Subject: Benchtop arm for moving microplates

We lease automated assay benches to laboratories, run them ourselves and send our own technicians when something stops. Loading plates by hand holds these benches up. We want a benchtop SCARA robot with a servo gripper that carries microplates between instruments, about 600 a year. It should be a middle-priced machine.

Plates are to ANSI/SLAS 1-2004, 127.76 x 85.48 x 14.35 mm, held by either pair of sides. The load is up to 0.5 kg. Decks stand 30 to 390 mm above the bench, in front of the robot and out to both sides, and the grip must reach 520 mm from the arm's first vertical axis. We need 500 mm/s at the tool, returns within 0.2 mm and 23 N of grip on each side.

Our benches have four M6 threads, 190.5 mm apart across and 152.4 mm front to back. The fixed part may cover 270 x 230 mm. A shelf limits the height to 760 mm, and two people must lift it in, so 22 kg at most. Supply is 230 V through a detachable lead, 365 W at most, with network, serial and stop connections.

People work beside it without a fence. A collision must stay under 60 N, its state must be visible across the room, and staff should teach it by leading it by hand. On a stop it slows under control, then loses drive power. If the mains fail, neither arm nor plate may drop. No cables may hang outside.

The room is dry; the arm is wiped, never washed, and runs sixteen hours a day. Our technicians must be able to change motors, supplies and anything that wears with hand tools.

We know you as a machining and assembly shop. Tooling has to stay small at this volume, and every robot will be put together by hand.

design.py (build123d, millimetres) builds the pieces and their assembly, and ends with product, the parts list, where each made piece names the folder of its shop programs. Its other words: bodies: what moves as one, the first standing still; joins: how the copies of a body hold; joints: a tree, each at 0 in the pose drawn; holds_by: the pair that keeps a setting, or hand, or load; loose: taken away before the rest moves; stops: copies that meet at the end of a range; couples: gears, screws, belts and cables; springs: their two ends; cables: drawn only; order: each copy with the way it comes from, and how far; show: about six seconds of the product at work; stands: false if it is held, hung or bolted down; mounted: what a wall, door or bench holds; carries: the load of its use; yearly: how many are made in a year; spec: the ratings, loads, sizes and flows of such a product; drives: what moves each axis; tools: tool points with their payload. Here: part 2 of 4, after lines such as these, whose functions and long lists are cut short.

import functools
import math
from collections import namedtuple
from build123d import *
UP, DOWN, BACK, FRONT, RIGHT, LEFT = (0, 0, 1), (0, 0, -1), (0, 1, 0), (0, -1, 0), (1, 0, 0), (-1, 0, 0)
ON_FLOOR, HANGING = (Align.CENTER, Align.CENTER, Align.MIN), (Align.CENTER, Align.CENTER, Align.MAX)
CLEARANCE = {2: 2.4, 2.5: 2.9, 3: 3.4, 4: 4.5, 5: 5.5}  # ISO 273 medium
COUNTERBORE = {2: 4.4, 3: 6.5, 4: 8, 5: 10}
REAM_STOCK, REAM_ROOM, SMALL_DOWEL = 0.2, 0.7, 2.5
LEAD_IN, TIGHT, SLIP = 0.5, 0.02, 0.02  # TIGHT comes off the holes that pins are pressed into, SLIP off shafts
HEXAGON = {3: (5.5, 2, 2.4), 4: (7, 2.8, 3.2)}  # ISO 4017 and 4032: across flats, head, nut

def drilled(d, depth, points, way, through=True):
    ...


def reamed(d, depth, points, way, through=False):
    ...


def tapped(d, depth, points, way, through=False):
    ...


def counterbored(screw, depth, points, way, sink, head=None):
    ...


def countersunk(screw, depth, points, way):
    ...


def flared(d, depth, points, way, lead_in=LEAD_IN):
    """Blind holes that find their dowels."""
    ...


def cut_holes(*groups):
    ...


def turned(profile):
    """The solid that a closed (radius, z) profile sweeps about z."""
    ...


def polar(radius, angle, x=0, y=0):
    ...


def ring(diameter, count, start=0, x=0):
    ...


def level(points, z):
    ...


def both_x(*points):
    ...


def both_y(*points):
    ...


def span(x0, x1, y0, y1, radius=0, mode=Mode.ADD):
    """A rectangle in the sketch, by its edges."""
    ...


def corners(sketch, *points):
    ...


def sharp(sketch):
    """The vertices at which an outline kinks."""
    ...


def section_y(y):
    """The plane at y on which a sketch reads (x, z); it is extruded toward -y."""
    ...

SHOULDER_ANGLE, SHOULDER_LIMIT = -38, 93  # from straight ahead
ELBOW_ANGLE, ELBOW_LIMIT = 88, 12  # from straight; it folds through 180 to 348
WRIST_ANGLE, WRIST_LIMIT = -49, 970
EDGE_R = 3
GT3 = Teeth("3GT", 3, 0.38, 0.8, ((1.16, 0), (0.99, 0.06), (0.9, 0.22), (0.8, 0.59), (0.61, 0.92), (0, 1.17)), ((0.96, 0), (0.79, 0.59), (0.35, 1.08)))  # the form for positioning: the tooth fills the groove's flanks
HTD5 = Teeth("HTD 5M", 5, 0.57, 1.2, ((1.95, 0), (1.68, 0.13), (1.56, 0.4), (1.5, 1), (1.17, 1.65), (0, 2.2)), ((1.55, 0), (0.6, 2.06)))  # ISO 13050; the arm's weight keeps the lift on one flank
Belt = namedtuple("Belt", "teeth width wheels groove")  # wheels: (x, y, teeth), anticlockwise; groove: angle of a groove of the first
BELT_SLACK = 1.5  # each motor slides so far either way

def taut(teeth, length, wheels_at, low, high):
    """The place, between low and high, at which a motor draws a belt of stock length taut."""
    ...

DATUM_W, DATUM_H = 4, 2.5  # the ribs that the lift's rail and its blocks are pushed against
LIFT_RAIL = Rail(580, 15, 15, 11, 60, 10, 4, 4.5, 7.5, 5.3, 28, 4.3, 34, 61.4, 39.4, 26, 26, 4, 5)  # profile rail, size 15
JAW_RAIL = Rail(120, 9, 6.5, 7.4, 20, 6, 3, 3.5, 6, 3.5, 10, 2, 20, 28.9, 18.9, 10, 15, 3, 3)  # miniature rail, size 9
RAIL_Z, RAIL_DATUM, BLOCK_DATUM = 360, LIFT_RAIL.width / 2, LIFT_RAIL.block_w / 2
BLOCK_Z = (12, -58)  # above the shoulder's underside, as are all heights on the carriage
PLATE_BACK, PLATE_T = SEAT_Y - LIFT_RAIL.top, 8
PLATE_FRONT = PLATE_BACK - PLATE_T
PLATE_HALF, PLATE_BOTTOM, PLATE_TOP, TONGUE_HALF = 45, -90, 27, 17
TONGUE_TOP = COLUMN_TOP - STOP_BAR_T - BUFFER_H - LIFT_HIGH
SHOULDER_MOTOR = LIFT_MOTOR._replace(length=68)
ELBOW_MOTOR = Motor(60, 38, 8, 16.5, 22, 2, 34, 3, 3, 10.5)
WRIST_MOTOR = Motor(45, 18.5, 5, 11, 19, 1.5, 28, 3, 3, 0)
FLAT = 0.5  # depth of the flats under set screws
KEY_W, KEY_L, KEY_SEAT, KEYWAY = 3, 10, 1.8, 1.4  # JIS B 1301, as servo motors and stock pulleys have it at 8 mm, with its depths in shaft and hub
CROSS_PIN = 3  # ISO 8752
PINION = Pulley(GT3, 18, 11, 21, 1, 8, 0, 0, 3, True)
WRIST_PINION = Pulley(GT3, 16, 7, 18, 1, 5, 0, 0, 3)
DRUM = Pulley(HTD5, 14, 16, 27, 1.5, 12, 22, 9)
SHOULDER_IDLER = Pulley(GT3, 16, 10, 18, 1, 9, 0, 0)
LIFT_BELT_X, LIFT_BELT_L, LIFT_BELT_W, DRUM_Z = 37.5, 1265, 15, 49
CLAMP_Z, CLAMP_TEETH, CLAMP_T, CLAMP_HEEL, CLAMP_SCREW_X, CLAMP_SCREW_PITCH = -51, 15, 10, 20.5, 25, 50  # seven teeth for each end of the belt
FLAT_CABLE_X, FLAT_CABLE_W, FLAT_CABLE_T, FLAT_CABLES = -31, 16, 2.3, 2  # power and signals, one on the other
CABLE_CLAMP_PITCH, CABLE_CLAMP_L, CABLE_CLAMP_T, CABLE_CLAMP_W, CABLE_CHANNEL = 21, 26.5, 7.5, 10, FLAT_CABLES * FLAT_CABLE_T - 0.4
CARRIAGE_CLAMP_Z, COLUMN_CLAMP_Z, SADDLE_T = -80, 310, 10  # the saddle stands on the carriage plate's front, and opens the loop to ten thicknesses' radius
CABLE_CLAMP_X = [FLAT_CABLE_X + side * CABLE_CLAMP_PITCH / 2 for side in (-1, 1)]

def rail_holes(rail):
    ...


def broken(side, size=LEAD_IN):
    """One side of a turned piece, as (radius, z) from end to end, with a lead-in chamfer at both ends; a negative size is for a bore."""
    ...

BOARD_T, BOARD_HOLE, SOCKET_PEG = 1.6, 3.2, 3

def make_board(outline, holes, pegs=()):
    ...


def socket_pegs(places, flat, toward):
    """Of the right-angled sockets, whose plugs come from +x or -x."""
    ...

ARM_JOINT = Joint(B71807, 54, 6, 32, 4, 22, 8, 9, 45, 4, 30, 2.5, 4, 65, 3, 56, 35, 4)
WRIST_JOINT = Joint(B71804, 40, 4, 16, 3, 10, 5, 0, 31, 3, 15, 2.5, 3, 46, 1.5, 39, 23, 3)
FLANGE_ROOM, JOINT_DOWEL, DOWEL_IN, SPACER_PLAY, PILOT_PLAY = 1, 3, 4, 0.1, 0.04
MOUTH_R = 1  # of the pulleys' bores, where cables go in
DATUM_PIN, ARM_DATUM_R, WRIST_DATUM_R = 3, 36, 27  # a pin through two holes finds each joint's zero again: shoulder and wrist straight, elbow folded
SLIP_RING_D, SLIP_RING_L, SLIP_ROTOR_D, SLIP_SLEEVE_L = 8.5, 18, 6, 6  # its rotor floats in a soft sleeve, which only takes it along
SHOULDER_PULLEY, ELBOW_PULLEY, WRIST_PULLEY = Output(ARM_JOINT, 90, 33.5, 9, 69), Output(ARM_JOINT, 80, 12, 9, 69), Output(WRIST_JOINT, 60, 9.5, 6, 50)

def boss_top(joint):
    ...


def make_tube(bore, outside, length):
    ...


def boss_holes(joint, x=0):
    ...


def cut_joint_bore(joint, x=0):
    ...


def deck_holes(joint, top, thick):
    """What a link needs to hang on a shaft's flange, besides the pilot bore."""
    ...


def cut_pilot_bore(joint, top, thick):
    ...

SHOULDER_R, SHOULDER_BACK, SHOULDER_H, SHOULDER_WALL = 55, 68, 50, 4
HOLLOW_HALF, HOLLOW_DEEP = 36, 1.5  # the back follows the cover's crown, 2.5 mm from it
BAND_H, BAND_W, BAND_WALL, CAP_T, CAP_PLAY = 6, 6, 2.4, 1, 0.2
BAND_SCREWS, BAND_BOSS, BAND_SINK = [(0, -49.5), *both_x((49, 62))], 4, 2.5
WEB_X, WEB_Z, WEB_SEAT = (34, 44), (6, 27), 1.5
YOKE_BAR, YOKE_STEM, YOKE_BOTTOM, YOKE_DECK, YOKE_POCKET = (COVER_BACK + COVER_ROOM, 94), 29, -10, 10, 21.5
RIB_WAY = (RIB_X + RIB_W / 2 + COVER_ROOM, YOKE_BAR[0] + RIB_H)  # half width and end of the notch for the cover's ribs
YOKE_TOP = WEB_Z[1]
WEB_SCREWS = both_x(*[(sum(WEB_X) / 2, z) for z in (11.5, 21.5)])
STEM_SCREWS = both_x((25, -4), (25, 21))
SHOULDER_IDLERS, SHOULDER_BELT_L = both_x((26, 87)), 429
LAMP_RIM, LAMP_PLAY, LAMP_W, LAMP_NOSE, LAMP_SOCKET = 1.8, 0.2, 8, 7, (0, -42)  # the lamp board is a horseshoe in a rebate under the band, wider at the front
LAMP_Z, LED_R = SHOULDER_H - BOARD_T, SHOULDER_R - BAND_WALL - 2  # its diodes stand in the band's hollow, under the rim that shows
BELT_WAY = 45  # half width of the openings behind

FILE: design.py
STOP_PIN_X, STOP_PIN_D, STOP_SLEEVE, STOP_PIN_L, STOP_PIN_IN, SLEEVE_STRETCH = 48.5, 4, 7, 16, 14, 0.2
BACKSTOP_R, BACKSTOP_D, BACKSTOP_L, BACKSTOP_IN, BACKSTOP_BOSS = 49, 6, 20, 14.5, 6  # a pin in a groove of the next link
BACKSTOP_SLEEVE, STOP_GROOVE_PLAY, STOP_GROOVE_DEEP = 8, 0.6, 4  # the elbow's pin is cushioned
SLEEVE_GIVE = 0.7  # the shoulder turns so many degrees into its sleeves before the backstop takes over
GUARD_Y, GUARD_T, GUARD_PLAY, GUARD_LEDGE, GUARD_PAD, GUARD_SCREWS = (-44, 104), 1.5, 0.5, 3.5, (26, 50), both_x((21, 58.5))
GUARD_NOSE, PINION_ROOM = (8, 141), 23  # behind, the guard tapers round the motor's pulley and covers its nips
TIE_X, TIE_Y, TIE_SLOT = (31.5, WEB_X[1]), (58, 99), (2.4, 4)  # the harness is tied down before and behind the slots
TIE_SLOTS, CROSS_TIE = [p for x in TIE_X for p in (*both_x((x, TIE_Y[0])), (-x, TIE_Y[1]))], [(0, 95), (0, 105)]
BUSH_BORE, BUSH_D, BUSH_END, BUSH_MOUTH_R = 17.6, 20.2, 28, 2  # the bush hangs in the turning shaft, and keeps the harness off it
BUSH_HOLE, BUSH_NECK, BUSH_BARB, BUSH_FLANGE = 20.5, 20.4, (21.1, 0.9), (24.5, 1.2)
GUARD_Z = 2 * SHOULDER_PULLEY.belt_z - YOKE_TOP  # on the idlers' sleeves


def shoulder_wheels(y):
    return [(0, 0, SHOULDER_PULLEY.count), (*SHOULDER_IDLERS[1], SHOULDER_IDLER.count), (0, y, PINION.count), (*SHOULDER_IDLERS[0], SHOULDER_IDLER.count)]


SHOULDER_MOTOR_Y = taut(GT3, SHOULDER_BELT_L, shoulder_wheels, 100, 140)
SHOULDER_BELT = Belt(GT3, SHOULDER_PULLEY.belt_w, shoulder_wheels(SHOULDER_MOTOR_Y), SHOULDER_ANGLE - 90)
SHOULDER_MOTOR_SCREWS = [polar(SHOULDER_MOTOR.circle / 2, angle, 0, SHOULDER_MOTOR_Y) for angle in (45, 225)]
MOTOR_SCREW_SINK = 4.5
BLOCK_SCREWS = [(x, z + way * LIFT_RAIL.along / 2) for z in BLOCK_Z for way in (-1, 1) for x in (-LIFT_RAIL.across / 2, LIFT_RAIL.across / 2)]
CLAMP_SCREWS = [(CLAMP_SCREW_X, CLAMP_Z + side * CLAMP_SCREW_PITCH / 2) for side in (-1, 1)]
STEM_DOWELS = both_x((25, 8.5))
on_plate = lambda points, y: [(x, y, z) for x, z in points]
CARRIAGE_PLATE_HOLES = [
    counterbored(4, PLATE_T, on_plate(BLOCK_SCREWS, PLATE_FRONT), BACK, 4.4),
    drilled(CLEARANCE[4], PLATE_T, on_plate(STEM_SCREWS, PLATE_FRONT), BACK),
    reamed(JOINT_DOWEL - TIGHT, DOWEL_IN, on_plate(STEM_DOWELS, PLATE_FRONT), BACK),
    tapped(4, PLATE_T, on_plate(CLAMP_SCREWS, PLATE_FRONT), BACK, True),
    tapped(3, PLATE_T, [(x, PLATE_FRONT, CARRIAGE_CLAMP_Z) for x in CABLE_CLAMP_X], BACK, True),
]


def carriage_plate_outline():
    with BuildSketch() as outline:
        span(-PLATE_HALF, PLATE_HALF, PLATE_BOTTOM, PLATE_TOP)
        span(-TONGUE_HALF, TONGUE_HALF, 0, TONGUE_TOP)
        fillet(outline.vertices(), 6.5)
    return outline.sketch


def block_datum():
    with BuildSketch() as rib:
        span(BLOCK_DATUM, BLOCK_DATUM + DATUM_W, PLATE_BOTTOM, PLATE_TOP)
    return rib.sketch


def make_carriage_plate():
    with BuildPart() as plate:
        extrude(section_y(PLATE_BACK) * carriage_plate_outline(), amount=PLATE_T, dir=FRONT)
        extrude(section_y(PLATE_BACK) * block_datum(), amount=DATUM_H, dir=BACK)
        cut_holes(*CARRIAGE_PLATE_HOLES)
    return plate.part


CLAMP_L, CLAMP_NOSE = CLAMP_TEETH * HTD5.pitch + 1, LIFT_BELT_X + LIFT_BELT_W / 2
CLAMP_STEP, CLAMP_GRIP = LIFT_BELT_X - LIFT_BELT_W / 2 - 0.5, HTD5.back + HTD5.land
CLAMP_GROOVE, CLAMP_GROOVE_DEEP = 3.2, 2.2
BELT_CLAMP_HOLES = [drilled(CLEARANCE[4], CLAMP_T, [(CLAMP_SCREW_X, z - CLAMP_Z, CLAMP_T) for _, z in CLAMP_SCREWS], DOWN)]


def clamp_grooves():
    with BuildSketch() as grooves:
        with Locations(*[(CLAMP_STEP + LIFT_BELT_W, (k - CLAMP_TEETH // 2) * HTD5.pitch) for k in range(CLAMP_TEETH)]):
            SlotOverall(2 * LIFT_BELT_W + 2, CLAMP_GROOVE)
    return grooves.sketch


def make_belt_clamp():
    with BuildPart() as clamp:
        with BuildSketch():
            span(CLAMP_HEEL, CLAMP_NOSE, -CLAMP_L / 2, CLAMP_L / 2, 1)
        extrude(amount=CLAMP_T)
        with BuildSketch():
            span(CLAMP_STEP, CLAMP_NOSE + 1, -CLAMP_L, CLAMP_L)
        extrude(amount=CLAMP_GRIP, mode=Mode.SUBTRACT)
        extrude(clamp_grooves(), amount=CLAMP_GRIP + CLAMP_GROOVE_DEEP, mode=Mode.SUBTRACT)
        cut_holes(*BELT_CLAMP_HOLES)
    return clamp.part


CABLE_CLAMP_HOLES = [drilled(CLEARANCE[3], CABLE_CLAMP_T, level(both_x((CABLE_CLAMP_PITCH / 2, 0)), 0), UP)]


def make_cable_clamp():
    with BuildPart() as clamp:
        with BuildSketch():
            RectangleRounded(CABLE_CLAMP_L, CABLE_CLAMP_W, 2)
        extrude(amount=CABLE_CLAMP_T)
        Box(FLAT_CABLE_W, CABLE_CLAMP_W, CABLE_CHANNEL, align=ON_FLOOR, mode=Mode.SUBTRACT)
        cut_holes(*CABLE_CLAMP_HOLES)
    return clamp.part


SADDLE_HOLES = [CABLE_CLAMP_HOLES[0]._replace(depth=SADDLE_T)]


def make_cable_saddle():
    with BuildPart() as saddle:
        with BuildSketch():
            RectangleRounded(CABLE_CLAMP_L, CABLE_CLAMP_W, 2)
        extrude(amount=SADDLE_T)
        cut_holes(*SADDLE_HOLES)
    return saddle.part


WEB_END = SHOULDER_BACK - WEB_SEAT
YOKE_HOLES = [
    tapped(4, 10, level(SHOULDER_IDLERS, YOKE_TOP), DOWN),
    drilled(CLEARANCE[5], YOKE_BAR[1] - WEB_END, on_plate(WEB_SCREWS, WEB_END), BACK),
    tapped(4, 10, on_plate(STEM_SCREWS, PLATE_FRONT), FRONT),
    flared(JOINT_DOWEL + 0.1, 5, on_plate(STEM_DOWELS, PLATE_FRONT), FRONT),
]


def yoke_outline():
    with BuildSketch() as outline:
        span(-WEB_X[1], WEB_X[1], *YOKE_BAR)
        span(-YOKE_STEM, YOKE_STEM, YOKE_BAR[0], PLATE_FRONT)
        for side in (-1, 1):
            span(side * WEB_X[0], side * WEB_X[1], WEB_END, YOKE_BAR[1])
        span(-RIB_WAY[0], RIB_WAY[0], 0, RIB_WAY[1], mode=Mode.SUBTRACT)
        fillet(corners(outline, *both_x((WEB_X[0], YOKE_BAR[0]))), 4.5)
        fillet(corners(outline, *both_x((YOKE_STEM, YOKE_BAR[1]), RIB_WAY)), 5.5)
    return outline.sketch


def yoke_reliefs():
    """The motor's pocket, and the steps under the webs."""
    with BuildSketch() as pocket:
        span(-YOKE_POCKET, YOKE_POCKET, SHOULDER_MOTOR_Y - YOKE_POCKET - BELT_SLACK, PLATE_BACK + PLATE_T, 5.5)
    with BuildSketch() as steps:
        span(-SHOULDER_R, SHOULDER_R, WEB_END - PLATE_T, YOKE_BAR[0])
    return pocket.sketch, steps.sketch


def yoke_slots(pilot, screws):
    with BuildSketch() as slots:
        if pilot:
            with Locations((0, SHOULDER_MOTOR_Y)):
                SlotCenterToCenter(2 * BELT_SLACK, pilot, rotation=90)
        with Locations(*SHOULDER_MOTOR_SCREWS):
            SlotCenterToCenter(2 * BELT_SLACK, screws, rotation=90)
    return slots.sketch


def make_carriage_yoke():
    pocket, steps = yoke_reliefs()
    with BuildPart() as yoke:
        extrude(Plane.XY.offset(YOKE_BOTTOM) * yoke_outline(), amount=YOKE_TOP - YOKE_BOTTOM, dir=UP)
        extrude(Plane.XY.offset(YOKE_BOTTOM) * pocket, amount=YOKE_TOP - YOKE_DECK - YOKE_BOTTOM, dir=UP, mode=Mode.SUBTRACT)
        extrude(Plane.XY.offset(YOKE_BOTTOM) * steps, amount=WEB_Z[0] - YOKE_BOTTOM, dir=UP, mode=Mode.SUBTRACT)
        extrude(Plane.XY.offset(YOKE_TOP) * yoke_slots(SHOULDER_MOTOR.pilot + 0.2, CLEARANCE[4]), amount=YOKE_DECK, dir=DOWN, mode=Mode.SUBTRACT)
        extrude(Plane.XY.offset(YOKE_TOP) * yoke_slots(0, COUNTERBORE[4]), amount=MOTOR_SCREW_SINK, dir=DOWN, mode=Mode.SUBTRACT)
        cut_holes(*YOKE_HOLES)
    return yoke.part


def make_belt_guard():  # a deck over the shoulder's belt and pulleys, on which the harness lies
    with BuildPart() as guard:
        with BuildSketch() as outline:
            Circle(SHOULDER_R - SHOULDER_WALL - GUARD_PLAY)
            span(-WEB_X[1], WEB_X[1], 0, GUARD_Y[1])
            Polygon(*both_x((YOKE_STEM, GUARD_Y[1])), *both_x(GUARD_NOSE)[::-1], align=None)
            span(-SHOULDER_R, SHOULDER_R, -SHOULDER_R, GUARD_Y[0], mode=Mode.SUBTRACT)
            span(-WEB_X[0], WEB_X[0], WEB_END, YOKE_BAR[0], mode=Mode.SUBTRACT)
            span(-RIB_WAY[0], RIB_WAY[0], WEB_END, RIB_WAY[1], mode=Mode.SUBTRACT)
            fillet(sharp(outline), 2)
            Circle(BUSH_HOLE / 2, mode=Mode.SUBTRACT)
            with Locations((0, SHOULDER_MOTOR_Y)):
                SlotCenterToCenter(2 * BELT_SLACK, PINION_ROOM, rotation=90, mode=Mode.SUBTRACT)
            for places, screw in ((SHOULDER_IDLERS, 4), (GUARD_SCREWS, 3)):
                with Locations(*places):
                    Circle(CLEARANCE[screw] / 2, mode=Mode.SUBTRACT)
            with Locations(*TIE_SLOTS):
                RectangleRounded(*TIE_SLOT, 0.8, mode=Mode.SUBTRACT)
            with Locations(*CROSS_TIE):
                RectangleRounded(*TIE_SLOT, 0.8, rotation=90, mode=Mode.SUBTRACT)
        extrude(amount=GUARD_T)
    return guard.part


BUSH_SEAT = (GUARD_Z - 0.1, GUARD_Z + GUARD_T)  # between barb and flange
BUSH_TOP = BUSH_SEAT[1] + BUSH_FLANGE[1]
BUSH_OUTSIDE = [
    (BUSH_D / 2, BUSH_END), (BUSH_D / 2, BUSH_SEAT[0] - BUSH_BARB[1]), (BUSH_BARB[0] / 2, BUSH_SEAT[0]),
    *[(BUSH_NECK / 2, z) for z in BUSH_SEAT], (BUSH_FLANGE[0] / 2, BUSH_SEAT[1]), (BUSH_FLANGE[0] / 2, BUSH_TOP),
]


def make_harness_bush():  # it snaps into the belt guard
    with BuildPart() as bush:
        with BuildSketch(Plane.XZ) as profile:
            Polygon(*BUSH_OUTSIDE, (BUSH_BORE / 2, BUSH_TOP), (BUSH_BORE / 2, BUSH_END), align=None)
            fillet(corners(profile, (BUSH_BORE / 2, BUSH_TOP)), BUSH_MOUTH_R)
            fillet(corners(profile, (BUSH_BORE / 2, BUSH_END)), MOUTH_R)
        revolve(axis=Axis.Z)
    return bush.part


Link = namedtuple("Link", "length root_r tip_r height floor post_z joint lid_posts tip_posts board_posts motor_z plate_t motor_feet window")
UPPER_ARM = Link(225, 57, 57, 64, 4.5, 44, ARM_JOINT, (62,), 45, (134, 215), 22.5, 3, (12, 37), (35, 36, 14))
FOREARM = Link(210, 56, 35.5, 38, 4, 17, WRIST_JOINT, (58, 174), 0, (116, 152), 16.5, 2, (10, 28), (28, 19, 10))
OVER = math.radians(SHOULDER_LIMIT - 90)
STOP_PINS = both_x((STOP_PIN_X, (UPPER_ARM.root_r + STOP_SLEEVE / 2 + STOP_PIN_X * math.sin(OVER)) / math.cos(OVER)))
RING_POCKET, SHOULDER_FLOOR, ROOM_CORNER = (ARM_JOINT.boss / 2, 44), 8, 4.5
SHOULDER_HOLES = [
    boss_holes(ARM_JOINT),
    tapped(3, 7, level(BAND_SCREWS, LAMP_Z), DOWN),
    tapped(3, 6, level(GUARD_SCREWS, GUARD_Z), DOWN),
    reamed(STOP_PIN_D - TIGHT, STOP_PIN_IN, level(STOP_PINS, 0), UP),
    reamed(BACKSTOP_D - TIGHT, BACKSTOP_IN, [(0, BACKSTOP_R, 0)], UP),
    reamed(DATUM_PIN, 5, [(ARM_DATUM_R, 0, 0)], UP),
    tapped(5, 10, on_plate(WEB_SCREWS, WEB_END), FRONT),
]


def shoulder_outline(inset=0, back=0):
    r, y = SHOULDER_R - inset, SHOULDER_BACK - back
    with BuildSketch() as outline:
        with BuildLine():
            ThreePointArc((-r, 0), (0, -r), (r, 0))
            Polyline((r, 0), (r, y), (HOLLOW_HALF, y))
            ThreePointArc((HOLLOW_HALF, y), (0, y - HOLLOW_DEEP), (-HOLLOW_HALF, y))
            Polyline((-HOLLOW_HALF, y), (-r, y), (-r, 0))
        make_face()
    return outline.sketch


def shoulder_room():
    with BuildSketch() as room:
        add(shoulder_outline(SHOULDER_WALL, -3 * SHOULDER_WALL))
        with Locations(BAND_SCREWS[0]):
            Circle(BAND_BOSS, mode=Mode.SUBTRACT)
        for x, y in BAND_SCREWS[1:]:
            span(math.copysign(BELT_WAY, x), math.copysign(SHOULDER_R, x), y - 2 * BAND_BOSS, 2 * SHOULDER_BACK, mode=Mode.SUBTRACT)
        fillet([v for v in sharp(room) if v.Y < 0 or abs(v.X) > BELT_WAY + 1], ROOM_CORNER)
    return room.sketch


def belt_room():
    """Under the belt guard, which lies on a ledge round the front and on a pad behind."""
    with BuildSketch() as pad:
        span(-GUARD_PAD[0], GUARD_PAD[0], GUARD_PAD[1], 2 * SHOULDER_BACK, 2)
    with BuildSketch() as room:
        add(shoulder_room())
        add(shoulder_outline(SHOULDER_WALL + GUARD_LEDGE, -2 * SHOULDER_WALL), mode=Mode.INTERSECT)
        add(pad.sketch, mode=Mode.SUBTRACT)
        offset(amount=-ROOM_CORNER)
        offset(amount=ROOM_CORNER)
    return room.sketch


def lamp_rebate():
    return shoulder_outline(LAMP_RIM, -3 * SHOULDER_WALL)


def web_seats():
    with BuildSketch() as seats:
        for side in (-1, 1):
            span(side * (WEB_X[0] - 3), side * (WEB_X[1] + 3), WEB_Z[0], WEB_Z[1] + 3, 2.5)
    return seats.sketch


def before_back(edges):
    return [e for e in edges if e.center().Y < SHOULDER_BACK - 2 * HOLLOW_DEEP]


def make_shoulder_housing():
    with BuildPart() as housing:
        extrude(shoulder_outline(), amount=SHOULDER_H, dir=UP)
        fillet(before_back(housing.edges().group_by(Axis.Z)[0]), EDGE_R)
        for hollow, z in ((lamp_rebate(), LAMP_Z), (shoulder_room(), GUARD_Z), (belt_room(), YOKE_TOP)):
            extrude(Plane.XY.offset(z) * hollow, amount=SHOULDER_H, dir=UP, mode=Mode.SUBTRACT)
        with BuildSketch(Plane.XY.offset(SHOULDER_FLOOR)):
            Circle(RING_POCKET[1])
        extrude(amount=YOKE_TOP - SHOULDER_FLOOR, mode=Mode.SUBTRACT)
        Cylinder(RING_POCKET[0], boss_top(ARM_JOINT), align=ON_FLOOR)
        cut_joint_bore(ARM_JOINT)
        extrude(section_y(SHOULDER_BACK) * web_seats(), amount=WEB_SEAT, dir=FRONT, mode=Mode.SUBTRACT)
        cut_holes(*SHOULDER_HOLES)
    return housing.part


MOULD_DRAFT, MOULD_FILLET = 1, 0.8
BAND_EDGE, BAND_HEAD = 4, 6.2


def band_body():
    with BuildPart() as body:
        extrude(shoulder_outline(), amount=BAND_H, dir=UP, taper=MOULD_DRAFT)
        fillet(before_back(body.edges().group_by(Axis.Z)[-1]), BAND_EDGE)
    return body.part


def make_light_band():  # of a light-diffusing grade
    under = BAND_H - CAP_T - BAND_WALL
    with BuildPart() as band:
        add(band_body())
        with BuildSketch() as hollow:
            add(shoulder_outline(BAND_WALL, BAND_WALL))
            with Locations(*BAND_SCREWS):
                Circle(BAND_BOSS + 0.5, mode=Mode.SUBTRACT)
            for x, y in BAND_SCREWS[1:]:
                span(x - math.copysign(BAND_BOSS + 0.5, x), math.copysign(SHOULDER_R, x), y, SHOULDER_BACK, mode=Mode.SUBTRACT)
        extrude(amount=under, mode=Mode.SUBTRACT)
        fillet(band.edges(Select.LAST).group_by(Axis.Z)[-1], MOULD_FILLET)
        extrude(Plane.XY.offset(BAND_H - CAP_T) * shoulder_outline(BAND_W, -1), amount=CAP_T, dir=UP, mode=Mode.SUBTRACT)
        cut_holes(counterbored(3, BAND_H, level(BAND_SCREWS, BAND_H), DOWN, BAND_SINK, BAND_HEAD))
    return band.part


def make_shoulder_cap():
    with BuildPart() as cap:
        with BuildSketch():
            add(shoulder_outline(BAND_W + CAP_PLAY, CAP_PLAY))
            with Locations(*BAND_SCREWS):
                Circle(BAND_HEAD / 2, mode=Mode.SUBTRACT)
        extrude(amount=CAP_T)
    return cap.part


def make_lamp_board():
    inside = SHOULDER_R - LAMP_RIM - LAMP_PLAY - LAMP_W
    with BuildSketch() as outline:
        add(shoulder_outline(LAMP_RIM + LAMP_PLAY, 1))
        with Locations((0, LAMP_NOSE)):
            Circle(inside, mode=Mode.SUBTRACT)
        span(-inside, inside, LAMP_NOSE, 2 * SHOULDER_BACK, mode=Mode.SUBTRACT)
        fillet(sharp(outline), 1)
    return make_board(outline.sketch, BAND_SCREWS)


# ---------------------------------------------------------------- upper arm and forearm: x runs along the link, z = 0 is its underside
DECK_T, HUB_ROOM, HUB_COVER_R, HUB_COVER_T, HUB_COVER_PLAY = 7, 50.5, 52, 3, 0.3
HUB_SCREWS, HUB_POST = ring(93, 3, 90), 5
SERVICE_ANGLE = 88  # of the elbow, at which a driver reaches the upper arm's last two lid screws through the forearm's hub
RELIEF_DEEP, PULLEY_ROOM = 0.5, 2.5  # the casting is milled where pulleys run close to it
CAST_DRAFT, CAST_FILLET, CAST_WALL, REBATE_WALL = 1.5, 2.5, 4, 3
POST_INSET, POST_R, FOOT_R, SPOT_FACE = 8, 5.5, 5, 1
LID_H, LID_WALL, LID_PLAY, LID_SEAM, SEAM_R, LID_BOSS, LID_SCREW_L, LID_SINK_D, INSERT_D, INSERT_L = 4, 2.5, 0.2, 26, 3.2, 7.4, 16, 6, 4, 4
WINDOW_CUTTER, WINDOW_REACH = 36, 44  # the cable window from the hub
BUTTON_X, BUTTON_HOLE = -27, 7.2
ELBOW_BELT_L, WRIST_BELT_L = 420, 369


def arm_belt(link, pulley, pinion, length, angle):
    wheels = lambda x: [(link.length, 0, pulley.count), (x, 0, pinion.count)]
    return Belt(GT3, pulley.belt_w, wheels(taut(GT3, length, wheels, 60, 130)), angle)


ELBOW_BELT = arm_belt(UPPER_ARM, ELBOW_PULLEY, PINION, ELBOW_BELT_L, ELBOW_ANGLE)
WRIST_BELT = arm_belt(FOREARM, WRIST_PULLEY, WRIST_PINION, WRIST_BELT_L, WRIST_ANGLE)
MOTOR_X = {UPPER_ARM: ELBOW_BELT.wheels[1][0], FOREARM: WRIST_BELT.wheels[1][0]}


def half_width(link, x, inset):
    slope = math.asin((link.root_r - link.tip_r) / link.length)
    return (link.root_r - inset - x * math.sin(slope)) / math.cos(slope)


def side_posts(link, places):
    return both_y(*[(x, half_width(link, x, POST_INSET)) for x in places])


def lid_posts(link):
    return side_posts(link, link.lid_posts) + both_y(polar(link.tip_r - POST_INSET, link.tip_posts, link.length)) * bool(link.tip_posts)


def motor_feet(link):
    return both_y(*[(MOTOR_X[link] + side * link.motor_feet[0], link.motor_feet[1]) for side in (-1, 1)])


def lid_screw_z(link):
    return link.post_z - SPOT_FACE + INSERT_L + 1 - LID_SCREW_L


def link_outline(link, inset=0):
    side = math.degrees(math.acos((link.root_r - link.tip_r) / link.length))
    root, tip = link.root_r - inset, link.tip_r - inset
    with BuildSketch() as outline:
        with BuildLine():
            ThreePointArc(polar(root, side), (-root, 0), polar(root, -side))
            Line(polar(root, -side), polar(tip, -side, link.length))
            ThreePointArc(polar(tip, -side, link.length), (link.length + tip, 0), polar(tip, side, link.length))
            Line(polar(tip, side, link.length), polar(root, side))
        make_face()
    return outline.sketch


def tub_outline(link, inset, off_hub, radius, posts=()):
    """The part of the link beyond its hub."""
    with BuildSketch() as tub:
        add(link_outline(link, inset))
        Circle(link.root_r - 1 + off_hub, mode=Mode.SUBTRACT)
        span(-2 * link.root_r, 1, -link.root_r, link.root_r, mode=Mode.SUBTRACT)
        fillet(sharp(tub), radius)
        if posts:
            with Locations(*posts):
                Circle(POST_R, mode=Mode.SUBTRACT)
            fillet(sharp(tub), CAST_FILLET + 1.5)
    return tub.sketch


def lid_seat(link, play=0):
    """All that the lid takes of the link's top."""
    with BuildSketch() as seat:
        span(LID_SEAM + play, 2 * link.length, -2 * link.root_r, 2 * link.root_r)
        Circle(link.root_r - 1 + play, mode=Mode.SUBTRACT)
        fillet([v for v in seat.vertices() if abs(v.Y) < link.root_r and v.X < link.root_r - 2], SEAM_R - play)
    return seat.sketch


def rebate(link):
    return tub_outline(link, REBATE_WALL, 0, 5.5)


def boss(r, top, floor):
    """A drafted round boss with a fillet at its foot."""
    foot = r + (top - floor) * math.tan(math.radians(CAST_DRAFT))
    with BuildPart() as part:
        with BuildSketch(Plane.XZ) as profile:
            Polygon((0, floor - 1), (foot + CAST_FILLET, floor - 1), (foot + CAST_FILLET, floor), (foot, floor), (r, top), (0, top), align=None)
            fillet(corners(profile, (foot, floor)), CAST_FILLET)
        revolve(axis=Axis.Z)
    return part.part


@functools.cache
def tub_room(link):
    """The cast hollow from the posts' tops down."""
    with BuildPart() as room:
        extrude(Plane.XY.offset(link.post_z) * tub_outline(link, CAST_WALL, 1, 6, lid_posts(link) + side_posts(link, link.board_posts)), amount=link.post_z - link.floor, dir=DOWN, taper=CAST_DRAFT)
        fillet(room.edges().group_by(Axis.Z)[0], CAST_FILLET)
        if link is UPPER_ARM:
            with Locations((link.length + BACKSTOP_R, 0)):
                add(boss(BACKSTOP_BOSS, BACKSTOP_IN + 4, link.floor), mode=Mode.SUBTRACT)
    return room.part


@functools.cache
def hub_room(link):
    with BuildPart() as room:
        with BuildSketch() as mouth:
            Circle(HUB_ROOM)
            with Locations(*HUB_SCREWS):
                Circle(HUB_POST, mode=Mode.SUBTRACT)
            fillet(sharp(mouth), CAST_FILLET + 2)
        extrude(amount=link.height - DECK_T, taper=CAST_DRAFT)
        fillet(room.edges().group_by(Axis.Z)[-1], CAST_FILLET)
    return room.part


def link_holes(link):
    holes = deck_holes(ARM_JOINT, link.height, DECK_T) + [
        boss_holes(link.joint, link.length),
        tapped(3, 5.5, level(side_posts(link, link.board_posts), link.post_z), DOWN),
        tapped(3, 7, level(motor_feet(link), link.motor_z - link.plate_t), DOWN),
        tapped(3, 7, level(HUB_SCREWS, HUB_COVER_T), UP),
        counterbored(3, lid_screw_z(link) + 1, level(lid_posts(link), 0), UP, lid_screw_z(link), LID_SINK_D),
        counterbored(3, link.post_z - lid_screw_z(link), level(lid_posts(link), link.post_z), DOWN, SPOT_FACE, LID_BOSS + 0.6),
        reamed(DATUM_PIN, DECK_T, [(0, ARM_DATUM_R, link.height)], DOWN, True),
        reamed(DATUM_PIN, link.floor, [(link.length, -ARM_DATUM_R if link is UPPER_ARM else WRIST_DATUM_R, 0)], UP, True),
    ]
    if link is UPPER_ARM:
        return holes + [reamed(BACKSTOP_D - TIGHT, BACKSTOP_IN, [(link.length + BACKSTOP_R, 0, 0)], UP)]
    ways = [polar(UPPER_ARM.tip_r - POST_INSET, side * UPPER_ARM.tip_posts - SERVICE_ANGLE) for side in (-1, 1)]
    return holes + [drilled(LID_SINK_D, link.height - 1, level(ways, 0), UP)]

def stop_groove(link):
    """In the top of the hub; its ends meet the backstop."""
    limit, pin = (180 - SHOULDER_LIMIT - SLEEVE_GIVE, BACKSTOP_D) if link is UPPER_ARM else (ELBOW_LIMIT, BACKSTOP_SLEEVE)
    end = limit + math.degrees(STOP_GROOVE_PLAY / 2 / BACKSTOP_R)
    with BuildSketch() as groove:
        SlotArc(Edge.make_circle(BACKSTOP_R, start_angle=end, end_angle=360 - end), pin + STOP_GROOVE_PLAY)
    return groove.sketch


def pulley_reliefs(link):
    """The ring round the bearing boss, and the spot under the motor's pulley."""
    width, pinion = (10.5, PINION) if link is UPPER_ARM else (8.3, WRIST_PINION)
    with BuildSketch() as band:
        with Locations((link.length, 0)):
            Circle(link.joint.boss / 2 + width)
            Circle(link.joint.boss / 2, mode=Mode.SUBTRACT)
    with BuildSketch() as spot:
        with Locations((MOTOR_X[link], 0)):
            SlotCenterToCenter(2 * BELT_SLACK, pinion.flange + 2 * PULLEY_ROOM)
    return band.sketch, spot.sketch


def link_skin(link):
    with BuildPart() as skin:
        extrude(link_outline(link), amount=link.height, dir=UP)
        fillet(skin.edges().filter_by(Axis.Z, reverse=True), EDGE_R)
    return skin.part


def make_link(link):
    angle, window_z, window_h = link.window
    with BuildPart() as housing:
        add(link_skin(link))
        extrude(Plane.XY.offset(link.height - LID_H) * lid_seat(link), amount=LID_H, dir=UP, mode=Mode.SUBTRACT)
        extrude(Plane.XY.offset(link.post_z) * rebate(link), amount=link.height, dir=UP, mode=Mode.SUBTRACT)
        add([tub_room(link), hub_room(link)], mode=Mode.SUBTRACT)
        with Locations((link.length, 0)):
            add(boss(link.joint.boss / 2, boss_top(link.joint), link.floor))
        with Locations(*motor_feet(link)):
            add(boss(FOOT_R, link.motor_z - link.plate_t, link.floor))
        for relief in pulley_reliefs(link):
            extrude(Plane.XY.offset(link.floor - RELIEF_DEEP) * relief, amount=link.height, dir=UP, mode=Mode.SUBTRACT)
        Cylinder(HUB_COVER_R + HUB_COVER_PLAY, HUB_COVER_T, align=ON_FLOOR, mode=Mode.SUBTRACT)
        with Locations((*polar(WINDOW_REACH, angle), window_z)):
            Cylinder(WINDOW_CUTTER / 2, window_h, align=ON_FLOOR, mode=Mode.SUBTRACT)
        cut_pilot_bore(ARM_JOINT, link.height, DECK_T)
        cut_joint_bore(link.joint, link.length)
        extrude(Plane.XY.offset(link.height) * stop_groove(link), amount=STOP_GROOVE_DEEP, dir=DOWN, mode=Mode.SUBTRACT)
        cut_holes(*link_holes(link))
    return housing.part


def make_upper_arm():
    return make_link(UPPER_ARM)


def make_forearm():
    return make_link(FOREARM)


def make_lid(link):
    under, foot = link.height - LID_WALL, link.post_z - SPOT_FACE
    lean = (under - foot) * math.tan(math.radians(MOULD_DRAFT))
    root, bore = LID_BOSS / 2 + lean, INSERT_D / 2 - 0.6 * lean
    with BuildPart() as hollow:
        extrude(Plane.XY.offset(under) * tub_outline(link, LID_WALL, LID_WALL, 2), amount=LID_H, dir=DOWN)
        fillet(hollow.edges().group_by(Axis.Z)[-1], MOULD_FILLET)
    with BuildPart() as post:  # for a heat-set insert
        with BuildSketch(Plane.XZ) as profile:
            Polygon((INSERT_D / 2, foot), (LID_BOSS / 2, foot), (root, under), (root + 1, under), (root + 1, under + 1), (bore, under + 1), (bore, under), align=None)
            fillet(corners(profile, (root, under)), MOULD_FILLET)
        revolve(axis=Axis.Z)
    with BuildPart() as lid:
        add(link_skin(link))
        extrude(Plane.XY.offset(link.height - LID_H) * lid_seat(link, LID_PLAY), amount=2 * LID_H, dir=UP, taper=MOULD_DRAFT, mode=Mode.INTERSECT)
        add(hollow.part, mode=Mode.SUBTRACT)
        with Locations(*lid_posts(link)):
            add(post.part)
    return lid.part


def make_upper_arm_lid():
    return make_lid(UPPER_ARM)


def make_forearm_lid():
    return make_lid(FOREARM)


HUB_COVER_HOLES = [countersunk(3, HUB_COVER_T, level(HUB_SCREWS, 0), UP)]


def make_hub_cover(button=False):
    with BuildPart() as cover:
        with BuildSketch():
            Circle(HUB_COVER_R)
            if button:
                with Locations((BUTTON_X, 0)):
                    Circle(BUTTON_HOLE / 2, mode=Mode.SUBTRACT)
        extrude(amount=HUB_COVER_T)
        cut_holes(*HUB_COVER_HOLES)
    return cover.part


def make_shoulder_hub_cover():
    return make_hub_cover(button=True)


def make_elbow_hub_cover():
    return make_hub_cover()


def make_motor_plate(link, motor):
    x, y = link.motor_feet
    with BuildPart() as plate:
        with BuildSketch():
            RectangleRounded(2 * x + 14, 2 * y + 10, 3)
            Circle(motor.circle / 2 + 5)
            Circle(motor.pilot / 2 + 0.1, mode=Mode.SUBTRACT)
            with Locations(*ring(motor.circle, motor.screws)):
                Circle(CLEARANCE[motor.thread] / 2, mode=Mode.SUBTRACT)
            with GridLocations(2 * x, 2 * y, 2, 2):
                SlotCenterToCenter(2 * BELT_SLACK, CLEARANCE[3], mode=Mode.SUBTRACT)
        extrude(amount=link.plate_t)
    return plate.part


def make_elbow_motor_plate():
    return make_motor_plate(UPPER_ARM, ELBOW_MOTOR)


def make_wrist_motor_plate():
    return make_motor_plate(FOREARM, WRIST_MOTOR)


CONTROLLER_X, CONTROLLER_NOTCH, GRIPPER_BOARD_X, BOARD_INSET = (127, 246), 13, (111, 160), 4
CONTROLLER_SOCKETS = {"column": (146, 0), "shoulder motor": (134, 36.2), "lamp": (139, 24), "button": (131.5, 24), "elbow motor": (134, -36.2), "forearm": (206, 0)}
FLAT_SOCKETS = {"column": 24, "shoulder motor": 8, "elbow motor": 8}  # low enough for the lid
GRIPPER_SOCKETS = {"arm": (117, 18), "wrist motor": (117, -4), "slip ring": (115.5, -23)}


def arm_board(link, x0, x1, notch=0, pegs=()):
    with BuildSketch() as outline:
        add(link_outline(link, BOARD_INSET))
        span(x0, x1, -link.root_r, link.root_r, mode=Mode.INTERSECT)
        if notch:
            with Locations((x1, 0)):
                SlotCenterToCenter(2 * (x1 - link.length), 2 * notch, mode=Mode.SUBTRACT)
        fillet(sharp(outline), 2)
    return make_board(outline.sketch, side_posts(link, link.board_posts), pegs)


def make_controller_board():
    return arm_board(UPPER_ARM, *CONTROLLER_X, CONTROLLER_NOTCH, socket_pegs(CONTROLLER_SOCKETS, FLAT_SOCKETS, -1))


def make_gripper_board():
    return arm_board(FOREARM, *GRIPPER_BOARD_X)


BRACKET_FEET, BRACKET_UP, BRACKET_T, SLIP_FLANGE_SCREWS = side_posts(FOREARM, FOREARM.board_posts[1:]), 10, 2, both_y((FOREARM.length, 7.5))
BRACKET_Z = FOREARM.post_z + BOARD_T + BRACKET_UP
BRACKET_HOLES = [tapped(2, BRACKET_T, level(SLIP_FLANGE_SCREWS, BRACKET_T), DOWN, True)]


def make_slip_ring_bracket():
    x, y = BRACKET_FEET[1]
    with BuildPart() as bracket:
        with BuildSketch() as outline:
            span(x - 5, x + 5, -y - 4, y + 4)
            span(x, FOREARM.length + 10, -12, 12)
            fillet(outline.vertices(), 4)
            with Locations(*BRACKET_FEET):
                Circle(CLEARANCE[3] / 2, mode=Mode.SUBTRACT)
            with Locations((FOREARM.length, 0)):
                Circle(SLIP_RING_D / 2 + 0.25, mode=Mode.SUBTRACT)
        extrude(amount=BRACKET_T)
        cut_holes(*BRACKET_HOLES)
    return bracket.part


# ---------------------------------------------------------------- gripper: x runs forward from the wrist axis, z = 0 is its top
GRIPPER_R, GRIPPER_HALF, GRIPPER_FRONT, GRIPPER_H, GRIPPER_WALL = 35, 67, 86, 33, 3
HIP_X, HIP_R = 44, 12  # where the body reaches its full width
FRONT_PLATE_T, FRONT_SCREWS = 2, both_x((62.5, -3.7))
GRIPPER_FACE = GRIPPER_FRONT - FRONT_PLATE_T
CEILING, RAIL_PAD_Z, RAIL_PAD_X, JAW_RAIL_X = -4, -7, 61, 72
JAW_TOP, JAW_DATUM = RAIL_PAD_Z - JAW_RAIL.top, 1  # the rail lies against a step of this height, and each jaw against its block with a lip
ROOM_Z, STEP_X, LIP_X = RAIL_PAD_Z - JAW_DATUM, JAW_RAIL_X - JAW_RAIL.width / 2, JAW_RAIL_X + JAW_RAIL.block_w / 2
NOTCH_X, NOTCH_Z = 65, -19  # the jaws pass through the sides
SOLE_T, SOLE_INSET, SOLE_PLAY, SOLE_SCREWS, SOLE_POST, GRIPPER_CORNER = 3, 1.5, 0.3, [(-28.5, 0), *both_y((42, 61))], 4.5, 3.3
GRIP_MOTOR_X, GRIP_MOTOR_D, GRIP_MOTOR_L, GRIP_MOTOR_EAR, GRIP_SHAFT, GRIP_PILOT = 37, 30, 18, 2, 3, 10
GRIP_MOTOR_SEAT, GRIP_SOCKET = 1, (3, 10, 4)  # its back stands in a recess of the ceiling, which centres and cools it
GRIP_MOTOR_Z = CEILING + GRIP_MOTOR_SEAT - GRIP_MOTOR_L
GRIP_MOTOR_SCREWS, GUIDE_SCREWS = both_y((22, 19)), both_y((0, 10))
MODULE, PINION_TEETH, BACKLASH, GEAR_Z, GEAR_W = 0.4, 18, 0.03, -26.3, 3.5
PINION_R = MODULE * PINION_TEETH / 2
RACK_FROM, RACK_TO, RACK_DEEP, RACK_SCREWS, RACK_SCREW_SINK = -49, -1.5, 6, [(3, -8.5), (3, -4)], 2  # from its pitch line and the jaw's block
GUIDE_HALF, GUIDE_WALL, GUIDE_L, GUIDE_T, GUIDE_H = PINION_R + RACK_DEEP - MODULE + PILOT_PLAY, 2, 26, 1.5, 5  # a channel on the motor's pilot backs both racks at the mesh
JAW_X, JAW_Y, JAW_ARM_Z, JAW_BOTTOM, JAW_ROOT_X, JAW_ROOT_Z = (60.5, 83.5), (-11, 20), -26.8, -29.4, 53, -19
JAW_PLAY, JAW_NECK, JAW_FACE, LUG_T, LUG_BOTTOM, JAW_SINK_Z = 0.5, 67, 27.5, 8, -41, -22.3
FINGER_T, FINGER_W, FINGER_TIP, FINGER_UNDER, FINGER_HEEL, FINGER_KNEE = 4, 6, 175, -53, (84, -40), 15.5
FINGER_TOP = FINGER_UNDER + FINGER_T + FINGER_KNEE
FINGER_SCREWS, FINGER_DOWEL = [(70, -37), (80, -37)], (75, -37)
PAD_T, PAD_SQUEEZE, PAD_L, PAD_LAND, PAD_RELIEF, PEGS, PEG_D, PEG_TIGHT = 3.5, 0.2, 62, 12, 1, (-26, 3, 26), 2, 0.2  # two lands, far apart, keep the plate from pitching; the pegs fit one way round
PAD_TOE = 0.25  # the front land stands proud by what the finger bends, and so takes two thirds of the spring's grip, at the plate's middle
PAD_X = FINGER_TIP - PAD_L / 2
PEG_Z = FINGER_UNDER + FINGER_T / 2
SPRING_X, SPRING_Z, SPRING_D, SPRING_WIRE, SPRING_FIXED_Y, SPRING_JAW_Y = 57, -13.5, 9, 1, -58, 16
SPRING_PIN, SPRING_PIN_L, SPRING_PIN_IN, SPRING_NECK, SPRING_NECK_Z = 4, 14, 5, 2.8, 10.5
POST_END_Z, GRIPPER_POST_R, WELL_HALF = GRIP_MOTOR_Z + GRIP_MOTOR_EAR, 3.5, 35
MICROPLATE, MICROPLATE_X, MICROPLATE_SKIRT = (127.76, 85.48, 14.35), 168, 6.1  # ANSI/SLAS 1-2004 to 4-2004
MICROPLATE_Z = FINGER_UNDER - 1  # the fingers stay clear of the deck that it stands on
JAW_AT = MICROPLATE[1] / 2 + PAD_T - PAD_SQUEEZE - JAW_FACE  # the blocks' distance from the middle while they hold the plate
JAW_SHUT, JAW_OPEN = JAW_RAIL.block_l / 2, GRIPPER_HALF - GRIPPER_WALL - JAW_Y[1]  # 77 to 136 between the pads
SPRING_L = JAW_AT + SPRING_JAW_Y - SPRING_FIXED_Y - SPRING_PIN
JAW_SCREWS = [(JAW_RAIL_X + u * JAW_RAIL.across / 2, v * JAW_RAIL.along / 2) for u in (-1, 1) for v in (-1, 1)]


def gripper_outline(inset=0, front=GRIPPER_FACE):
    hip_y = GRIPPER_HALF - HIP_R
    rise = hip_y - GRIPPER_R
    waist = (HIP_X**2 + rise**2 - HIP_R**2) / (2 * (HIP_R + rise))  # the hollow arc that touches both boss and hip
    meet = math.degrees(math.atan2(GRIPPER_R + waist - hip_y, -HIP_X))
    r, half, join = GRIPPER_R - inset, GRIPPER_HALF - inset, polar(HIP_R - inset, meet, HIP_X, hip_y)
    with BuildSketch() as outline:
        with BuildLine():
            RadiusArc((0, r), join, -waist - inset)
            RadiusArc(join, (HIP_X, half), HIP_R - inset)
            Line((HIP_X, half), (front, half))
            mirror(about=Plane.XZ)
            Line((front, half), (front, -half))
            ThreePointArc((0, r), (-r, 0), (0, -r))
        make_face()
    return outline.sketch


def gripper_room():
    with BuildSketch() as room:
        add(gripper_outline(GRIPPER_WALL, GRIPPER_FRONT + 10))
        with Locations(*SOLE_SCREWS):
            Circle(SOLE_POST, mode=Mode.SUBTRACT)
        offset(amount=-GRIPPER_CORNER)
        offset(amount=GRIPPER_CORNER)
    return room.sketch


def gripper_well():
    """The deeper part of the room, for the motor and the flange's screws."""
    with BuildSketch() as well:
        add(gripper_room())
        span(-GRIPPER_R, RAIL_PAD_X, -WELL_HALF, WELL_HALF, mode=Mode.INTERSECT)
        fillet(well.vertices().group_by(Axis.X)[-1], 5)
    return well.sketch


def gripper_notch():
    with BuildSketch() as notch:
        span(NOTCH_X, GRIPPER_FRONT + 10, -GRIPPER_HALF - 10, GRIPPER_HALF + 10)
    return notch.sketch


def rail_seat():
    with BuildSketch() as seat:
        add(gripper_room())
        span(STEP_X, GRIPPER_FRONT + 10, -GRIPPER_HALF, GRIPPER_HALF, mode=Mode.INTERSECT)
        fillet(seat.vertices().group_by(Axis.X)[0], GRIPPER_CORNER)
    return seat.sketch


GRIPPER_HOLES = deck_holes(WRIST_JOINT, 0, -CEILING) + [
    reamed(DATUM_PIN, -CEILING, [(0, WRIST_DATUM_R, 0)], DOWN, True),
    tapped(3, 4.5, [(JAW_RAIL_X, y, RAIL_PAD_Z) for y in rail_holes(JAW_RAIL)], UP),
    tapped(3, 7, level(GRIP_MOTOR_SCREWS, POST_END_Z), UP),
    tapped(3, 7, level(SOLE_SCREWS, SOLE_T - GRIPPER_H), UP),
    reamed(SPRING_PIN, SPRING_PIN_IN, [(SPRING_X, SPRING_FIXED_Y, ROOM_Z)], UP),
    tapped(2.5, 6, [(GRIPPER_FACE, y, z) for y, z in FRONT_SCREWS], LEFT),
]


def make_gripper_housing():
    with BuildPart() as housing:
        extrude(gripper_outline(), amount=GRIPPER_H, dir=DOWN)
        chamfer([e for e in housing.edges().group_by(Axis.Z)[-1] if e.center().X < GRIPPER_FACE - 1], 1)
        for hollow, z in ((gripper_room(), ROOM_Z), (rail_seat(), RAIL_PAD_Z), (gripper_well(), CEILING)):
            extrude(Plane.XY.offset(z) * hollow, amount=GRIPPER_H, dir=DOWN, mode=Mode.SUBTRACT)
        with Locations((GRIP_MOTOR_X, 0, CEILING)):
            Cylinder((GRIP_MOTOR_D + PILOT_PLAY) / 2, GRIP_MOTOR_SEAT, align=ON_FLOOR, mode=Mode.SUBTRACT)
        chamfer(housing.edges(Select.LAST).group_by(Axis.Z)[0], LEAD_IN / 2)
        with Locations(*level(GRIP_MOTOR_SCREWS, CEILING)):
            Cylinder(GRIPPER_POST_R, CEILING - POST_END_Z, align=HANGING)
        extrude(Plane.XY.offset(SOLE_T - GRIPPER_H) * gripper_outline(SOLE_INSET, GRIPPER_FRONT), amount=SOLE_T, dir=DOWN, mode=Mode.SUBTRACT)
        extrude(Plane.XY.offset(NOTCH_Z) * gripper_notch(), amount=GRIPPER_H, dir=DOWN, mode=Mode.SUBTRACT)
        cut_pilot_bore(WRIST_JOINT, 0, -CEILING)
        cut_holes(*GRIPPER_HOLES)
    return housing.part


SOLE_HOLES = [countersunk(3, SOLE_T, level(SOLE_SCREWS, 0), UP)]


def make_gripper_sole():
    with BuildPart() as sole:
        extrude(gripper_outline(SOLE_INSET + SOLE_PLAY, NOTCH_X), amount=SOLE_T, dir=UP)
        cut_holes(*SOLE_HOLES)
    return sole.part


def make_gripper_front_plate():
    with BuildPart() as plate:
        with BuildSketch():
            span(-GRIPPER_HALF, GRIPPER_HALF, -GRIPPER_H, 0, 1)
            with Locations(*FRONT_SCREWS):
                Circle(CLEARANCE[2.5] / 2, mode=Mode.SUBTRACT)
        extrude(amount=FRONT_PLATE_T)
    return plate.part


def rack_place(side):
    """On its jaw: side 1 takes the pinion's front, side -1 its back."""
    return Pos(GRIP_MOTOR_X + side * PINION_R, 0, GEAR_Z) * Rot(0, 0, 90 - 90 * side)


def rack_seat(side):
    return sorted(GRIP_MOTOR_X + side * (PINION_R + x) for x in (2 * MODULE, RACK_DEEP - MODULE))


def jaw_outline(side):
    """From above; y is counted from the jaw's block. The left jaw has a wing for the spring."""
    back = JAW_ROOT_X if side > 0 else JAW_X[0]
    with BuildSketch() as outline:
        span(back, JAW_X[1], side * JAW_Y[0], side * JAW_Y[1])
        span(JAW_NECK, JAW_X[1], 0, side * (JAW_FACE + FINGER_W))
        span(rack_seat(side)[0] - 1, JAW_X[1], side * JAW_Y[0], side * RACK_TO)
        fillet(corners(outline, (JAW_NECK, side * JAW_Y[1]), (back, side * RACK_TO)), 2.1)
    return outline.sketch


def jaw_steps(side):
    """What is cut away down or up to a level: (x0, x1, y0, y1), the level, and the side that it opens to."""
    far = GRIPPER_FRONT + 10
    steps = [
        (0, LIP_X, -far, far, JAW_TOP, UP),
        (0, JAW_X[0], -far, far, JAW_ROOT_Z, UP),
        (0, far, JAW_Y[1], far, NOTCH_Z - JAW_PLAY, UP),
        (0, JAW_ROOT_X, -far, far, GEAR_Z, UP),
        (0, rack_seat(side)[0], -far, far, JAW_ARM_Z, UP),
        (rack_seat(side)[1], JAW_ROOT_X, -far, far, JAW_ARM_Z, UP),
        (0, far, -far, JAW_FACE - LUG_T, JAW_BOTTOM, DOWN),
        (0, JAW_NECK, -far, far, JAW_BOTTOM, DOWN),
        (0, far, JAW_FACE, far, FINGER_TOP, DOWN),
    ]
    return [((x0, x1, side * y0, side * y1), z, way) for x0, x1, y0, y1, z, way in steps]


def rack_screws(side):
    return [(GRIP_MOTOR_X + side * (PINION_R + x), side * y) for x, y in RACK_SCREWS]


def jaw_holes(side):
    return [
        counterbored(3, JAW_TOP - JAW_BOTTOM, level(JAW_SCREWS, JAW_BOTTOM), UP, JAW_SINK_Z - JAW_BOTTOM, 6),
        counterbored(2, GEAR_Z - JAW_BOTTOM, level(rack_screws(side), JAW_BOTTOM), UP, RACK_SCREW_SINK, 4),
        tapped(3, LUG_T, [(x, side * JAW_FACE, z) for x, z in FINGER_SCREWS], (0, -side, 0), True),
        reamed(SMALL_DOWEL - TIGHT, 5, [(FINGER_DOWEL[0], side * JAW_FACE, FINGER_DOWEL[1])], (0, -side, 0)),
    ] + [reamed(SPRING_PIN, SPRING_PIN_IN, [(SPRING_X, SPRING_JAW_Y, JAW_ROOT_Z)], DOWN)] * (side > 0)


def make_jaw(side):
    with BuildPart() as jaw:
        extrude(Plane.XY.offset(LUG_BOTTOM) * jaw_outline(side), amount=JAW_TOP + JAW_DATUM - LUG_BOTTOM, dir=UP)
        for edges, z, way in jaw_steps(side):
            with BuildSketch(Plane.XY.offset(z)):
                span(*edges)
            extrude(amount=GRIPPER_H, dir=way, mode=Mode.SUBTRACT)
        cut_holes(*jaw_holes(side))
    return jaw.part


def make_left_jaw():
    return make_jaw(1)


def make_right_jaw():
    return make_jaw(-1)


FINGER_HOLES = [
    drilled(CLEARANCE[3], FINGER_W, level(FINGER_SCREWS, FINGER_W), DOWN),
    drilled(SMALL_DOWEL + 0.1, FINGER_W, level([FINGER_DOWEL], FINGER_W), DOWN),
    drilled(PEG_D, FINGER_W, [(PAD_X + x, PEG_Z, FINGER_W) for x in PEGS], DOWN),
]


def finger_outline():
    back, bar, (heel_x, heel_z) = NOTCH_X + JAW_PLAY, FINGER_UNDER + FINGER_T, FINGER_HEEL
    with BuildSketch() as outline:
        with BuildLine():
            Polyline((back, heel_z), (back, FINGER_TOP), (GRIPPER_FRONT, FINGER_TOP))
            RadiusArc((GRIPPER_FRONT, FINGER_TOP), (GRIPPER_FRONT + FINGER_KNEE, bar), -FINGER_KNEE)
            Polyline((GRIPPER_FRONT + FINGER_KNEE, bar), (FINGER_TIP, bar), (FINGER_TIP, FINGER_UNDER), (heel_x, FINGER_UNDER))
            TangentArc((heel_x, FINGER_UNDER), (back, heel_z), tangent=(-1, 0))
        make_face()
        fillet(outline.vertices().group_by(Axis.X)[-1], 1)
    return outline.sketch


def make_finger():
    with BuildPart() as finger:
        extrude(finger_outline(), amount=FINGER_W, dir=UP)
        cut_holes(*FINGER_HOLES)
    return finger.part


def make_finger_pad():
    with BuildPart() as pad:
        with BuildSketch():
            Rectangle(PAD_L, FINGER_T)
        extrude(amount=-PAD_T)
        with BuildSketch(Plane.XY.offset(-PAD_T)):
            Rectangle(PAD_L - 2 * PAD_LAND, FINGER_T)
        extrude(amount=PAD_RELIEF, mode=Mode.SUBTRACT)
        with BuildSketch(Plane.XY.offset(-PAD_T)):
            span(PAD_L / 2 - PAD_LAND, PAD_L / 2, -FINGER_T / 2, FINGER_T / 2)
        extrude(amount=-PAD_TOE)
        with Locations(*[(x, 0) for x in PEGS]):
            Cylinder((PEG_D + PEG_TIGHT) / 2, FINGER_W - 0.5, align=ON_FLOOR)
    return pad.part


RACK_FIRST_GAP = -JAW_AT % (math.pi * MODULE)  # a gap faces the pinion while the plate is held
RACK_HOLES = [tapped(2, GEAR_W, level(RACK_SCREWS, GEAR_W), DOWN, True)]
PRESSURE_ANGLE = 20


def make_rack():
    lean, pitch = math.tan(math.radians(PRESSURE_ANGLE)), math.pi * MODULE
    half = pitch / 4 + BACKLASH / 2
    with BuildPart() as rack:
        with BuildSketch():
            span(-MODULE, RACK_DEEP - MODULE, RACK_FROM, RACK_TO)
            with Locations(*[(0, RACK_FIRST_GAP - k * pitch) for k in range(-1, math.ceil(-RACK_FROM / pitch) + 2)]):
                Polygon((-1.1 * MODULE, -half - 1.1 * MODULE * lean), (1.25 * MODULE, 1.25 * MODULE * lean - half), (1.25 * MODULE, half - 1.25 * MODULE * lean), (-1.1 * MODULE, half + 1.1 * MODULE * lean), align=None, mode=Mode.SUBTRACT)
        extrude(amount=GEAR_W)
        cut_holes(*RACK_HOLES)
    return rack.part


GUIDE_HOLES = [drilled(CLEARANCE[2], GUIDE_T, level(GUIDE_SCREWS, GUIDE_T), DOWN)]


def make_rack_guide():
    with BuildPart() as guide:
        with BuildSketch():
            RectangleRounded(2 * (GUIDE_HALF + GUIDE_WALL), GUIDE_L, 1)
            Circle((GRIP_PILOT + PILOT_PLAY) / 2, mode=Mode.SUBTRACT)
        extrude(amount=GUIDE_H)
        with Locations((0, 0, GUIDE_T)):
            Box(2 * GUIDE_HALF, GUIDE_L, GUIDE_H, align=ON_FLOOR, mode=Mode.SUBTRACT)
        chamfer([e for e in guide.edges().group_by(Axis.Z)[-1] if abs(e.center().X) < GUIDE_HALF + 0.01], LEAD_IN)
        cut_holes(*GUIDE_HOLES)
    return guide.part


def pinion_bore():
    with BuildSketch() as bore:
        Circle(GRIP_SHAFT / 2 + SLIP)
        span(GRIP_SHAFT / 2 - FLAT + SLIP, GRIP_SHAFT, -GRIP_SHAFT, GRIP_SHAFT, mode=Mode.SUBTRACT)
    return bore.sketch


def make_gripper_pinion():
    base, root, tip = PINION_R * math.cos(math.radians(PRESSURE_ANGLE)), PINION_R - 1.25 * MODULE, PINION_R + MODULE
    involute = lambda r: math.degrees(math.tan(a := math.acos(min(base / r, 1))) - a)
    half = lambda r: 90 / PINION_TEETH - math.degrees(BACKLASH / 2 / PINION_R) + involute(PINION_R) - involute(r)
    with BuildPart() as pinion:
        with BuildSketch():
            with BuildLine():
                for k in range(PINION_TEETH):
                    at = 360 * k / PINION_TEETH
                    flanks = [[polar(r, at + side * half(r)) for r in (root, base, PINION_R, tip)] for side in (-1, 1)]
                    for flank in flanks:
                        Line(*flank[:2])
                        ThreePointArc(*flank[1:])
                    RadiusArc(flanks[0][-1], flanks[1][-1], -tip)
                    RadiusArc(flanks[1][0], polar(root, at + 360 / PINION_TEETH - half(root)), -root)
            make_face()
            add(pinion_bore(), mode=Mode.SUBTRACT)
        extrude(amount=GEAR_W)
    return pinion.part


def make_jaw_spring():
    return make_tube(SPRING_D - 2 * SPRING_WIRE, SPRING_D, SPRING_L)


# ---------------------------------------------------------------- bought parts
def make_spring_anchor():
    """DIN 1469: a pin whose held end is swaged up by its grooves, with a neck for the spring's loop."""
    r, swaged, tip, low, high = SPRING_PIN / 2, SPRING_PIN / 2 + 0.025, 0.3, SPRING_NECK_Z - 0.7 * SPRING_WIRE, SPRING_NECK_Z + 0.7 * SPRING_WIRE
    return turned([(0, 0), (r - tip, 0), (swaged, tip), (swaged, SPRING_PIN_IN), (r, SPRING_PIN_IN), (r, low), (SPRING_NECK / 2, low), (SPRING_NECK / 2, high), (r, high), (r, SPRING_PIN_L - tip), (r - tip, SPRING_PIN_L), (0, SPRING_PIN_L)])


def make_cross_pin():
    """ISO 8752, as it sits in its hole and without its slit"""
    r, half = CROSS_PIN / 2 + TIGHT, DRUM.hub / 2
    return turned([(r - 0.6, half), (r - 0.6, -half), *broken([(r, -half), (r, half)], 0.3)])


def make_key():
    with BuildPart() as key:
        with BuildSketch():
            SlotOverall(KEY_L, KEY_W)
        extrude(amount=KEY_W)
    return key.part


def key_place(motor):
    """On the floor of the seat, opposite the flat."""
    return Plane((KEY_SEAT - motor.shaft / 2, 0, motor.key_z), x_dir=UP, z_dir=LEFT).location


def make_hexagon(flats, height):
    corner = flats / math.sqrt(3)
    bevel = 0.8 * (corner - flats / 2)
    with BuildPart() as hexagon:
        with BuildSketch():
            RegularPolygon(corner, 6)
        extrude(amount=height)
        add(turned([(0, 0), (flats / 2 - 0.05, 0), (corner + 0.05, bevel), (corner + 0.05, height - bevel), (flats / 2 - 0.05, height), (0, height)]), mode=Mode.INTERSECT)
    return hexagon.part


def make_nut(d):  # ISO 4032
    flats, _, height = HEXAGON[d]
    with BuildPart() as nut:
        add(make_hexagon(flats, height))
        Cylinder(d / 2, height, align=ON_FLOOR, mode=Mode.SUBTRACT)
    return nut.part


def make_hardened_pin(d, length):
    """ISO 8734; the end with the lead, which goes in first, lies on z = 0."""
    r, lead, end = d / 2, 0.2 * d, 0.08 * d
    return turned([(0, 0), (r - lead * math.tan(math.radians(15)), 0), (r, lead), (r, length - end / 2), (r - end / 2, length), (0, length)])
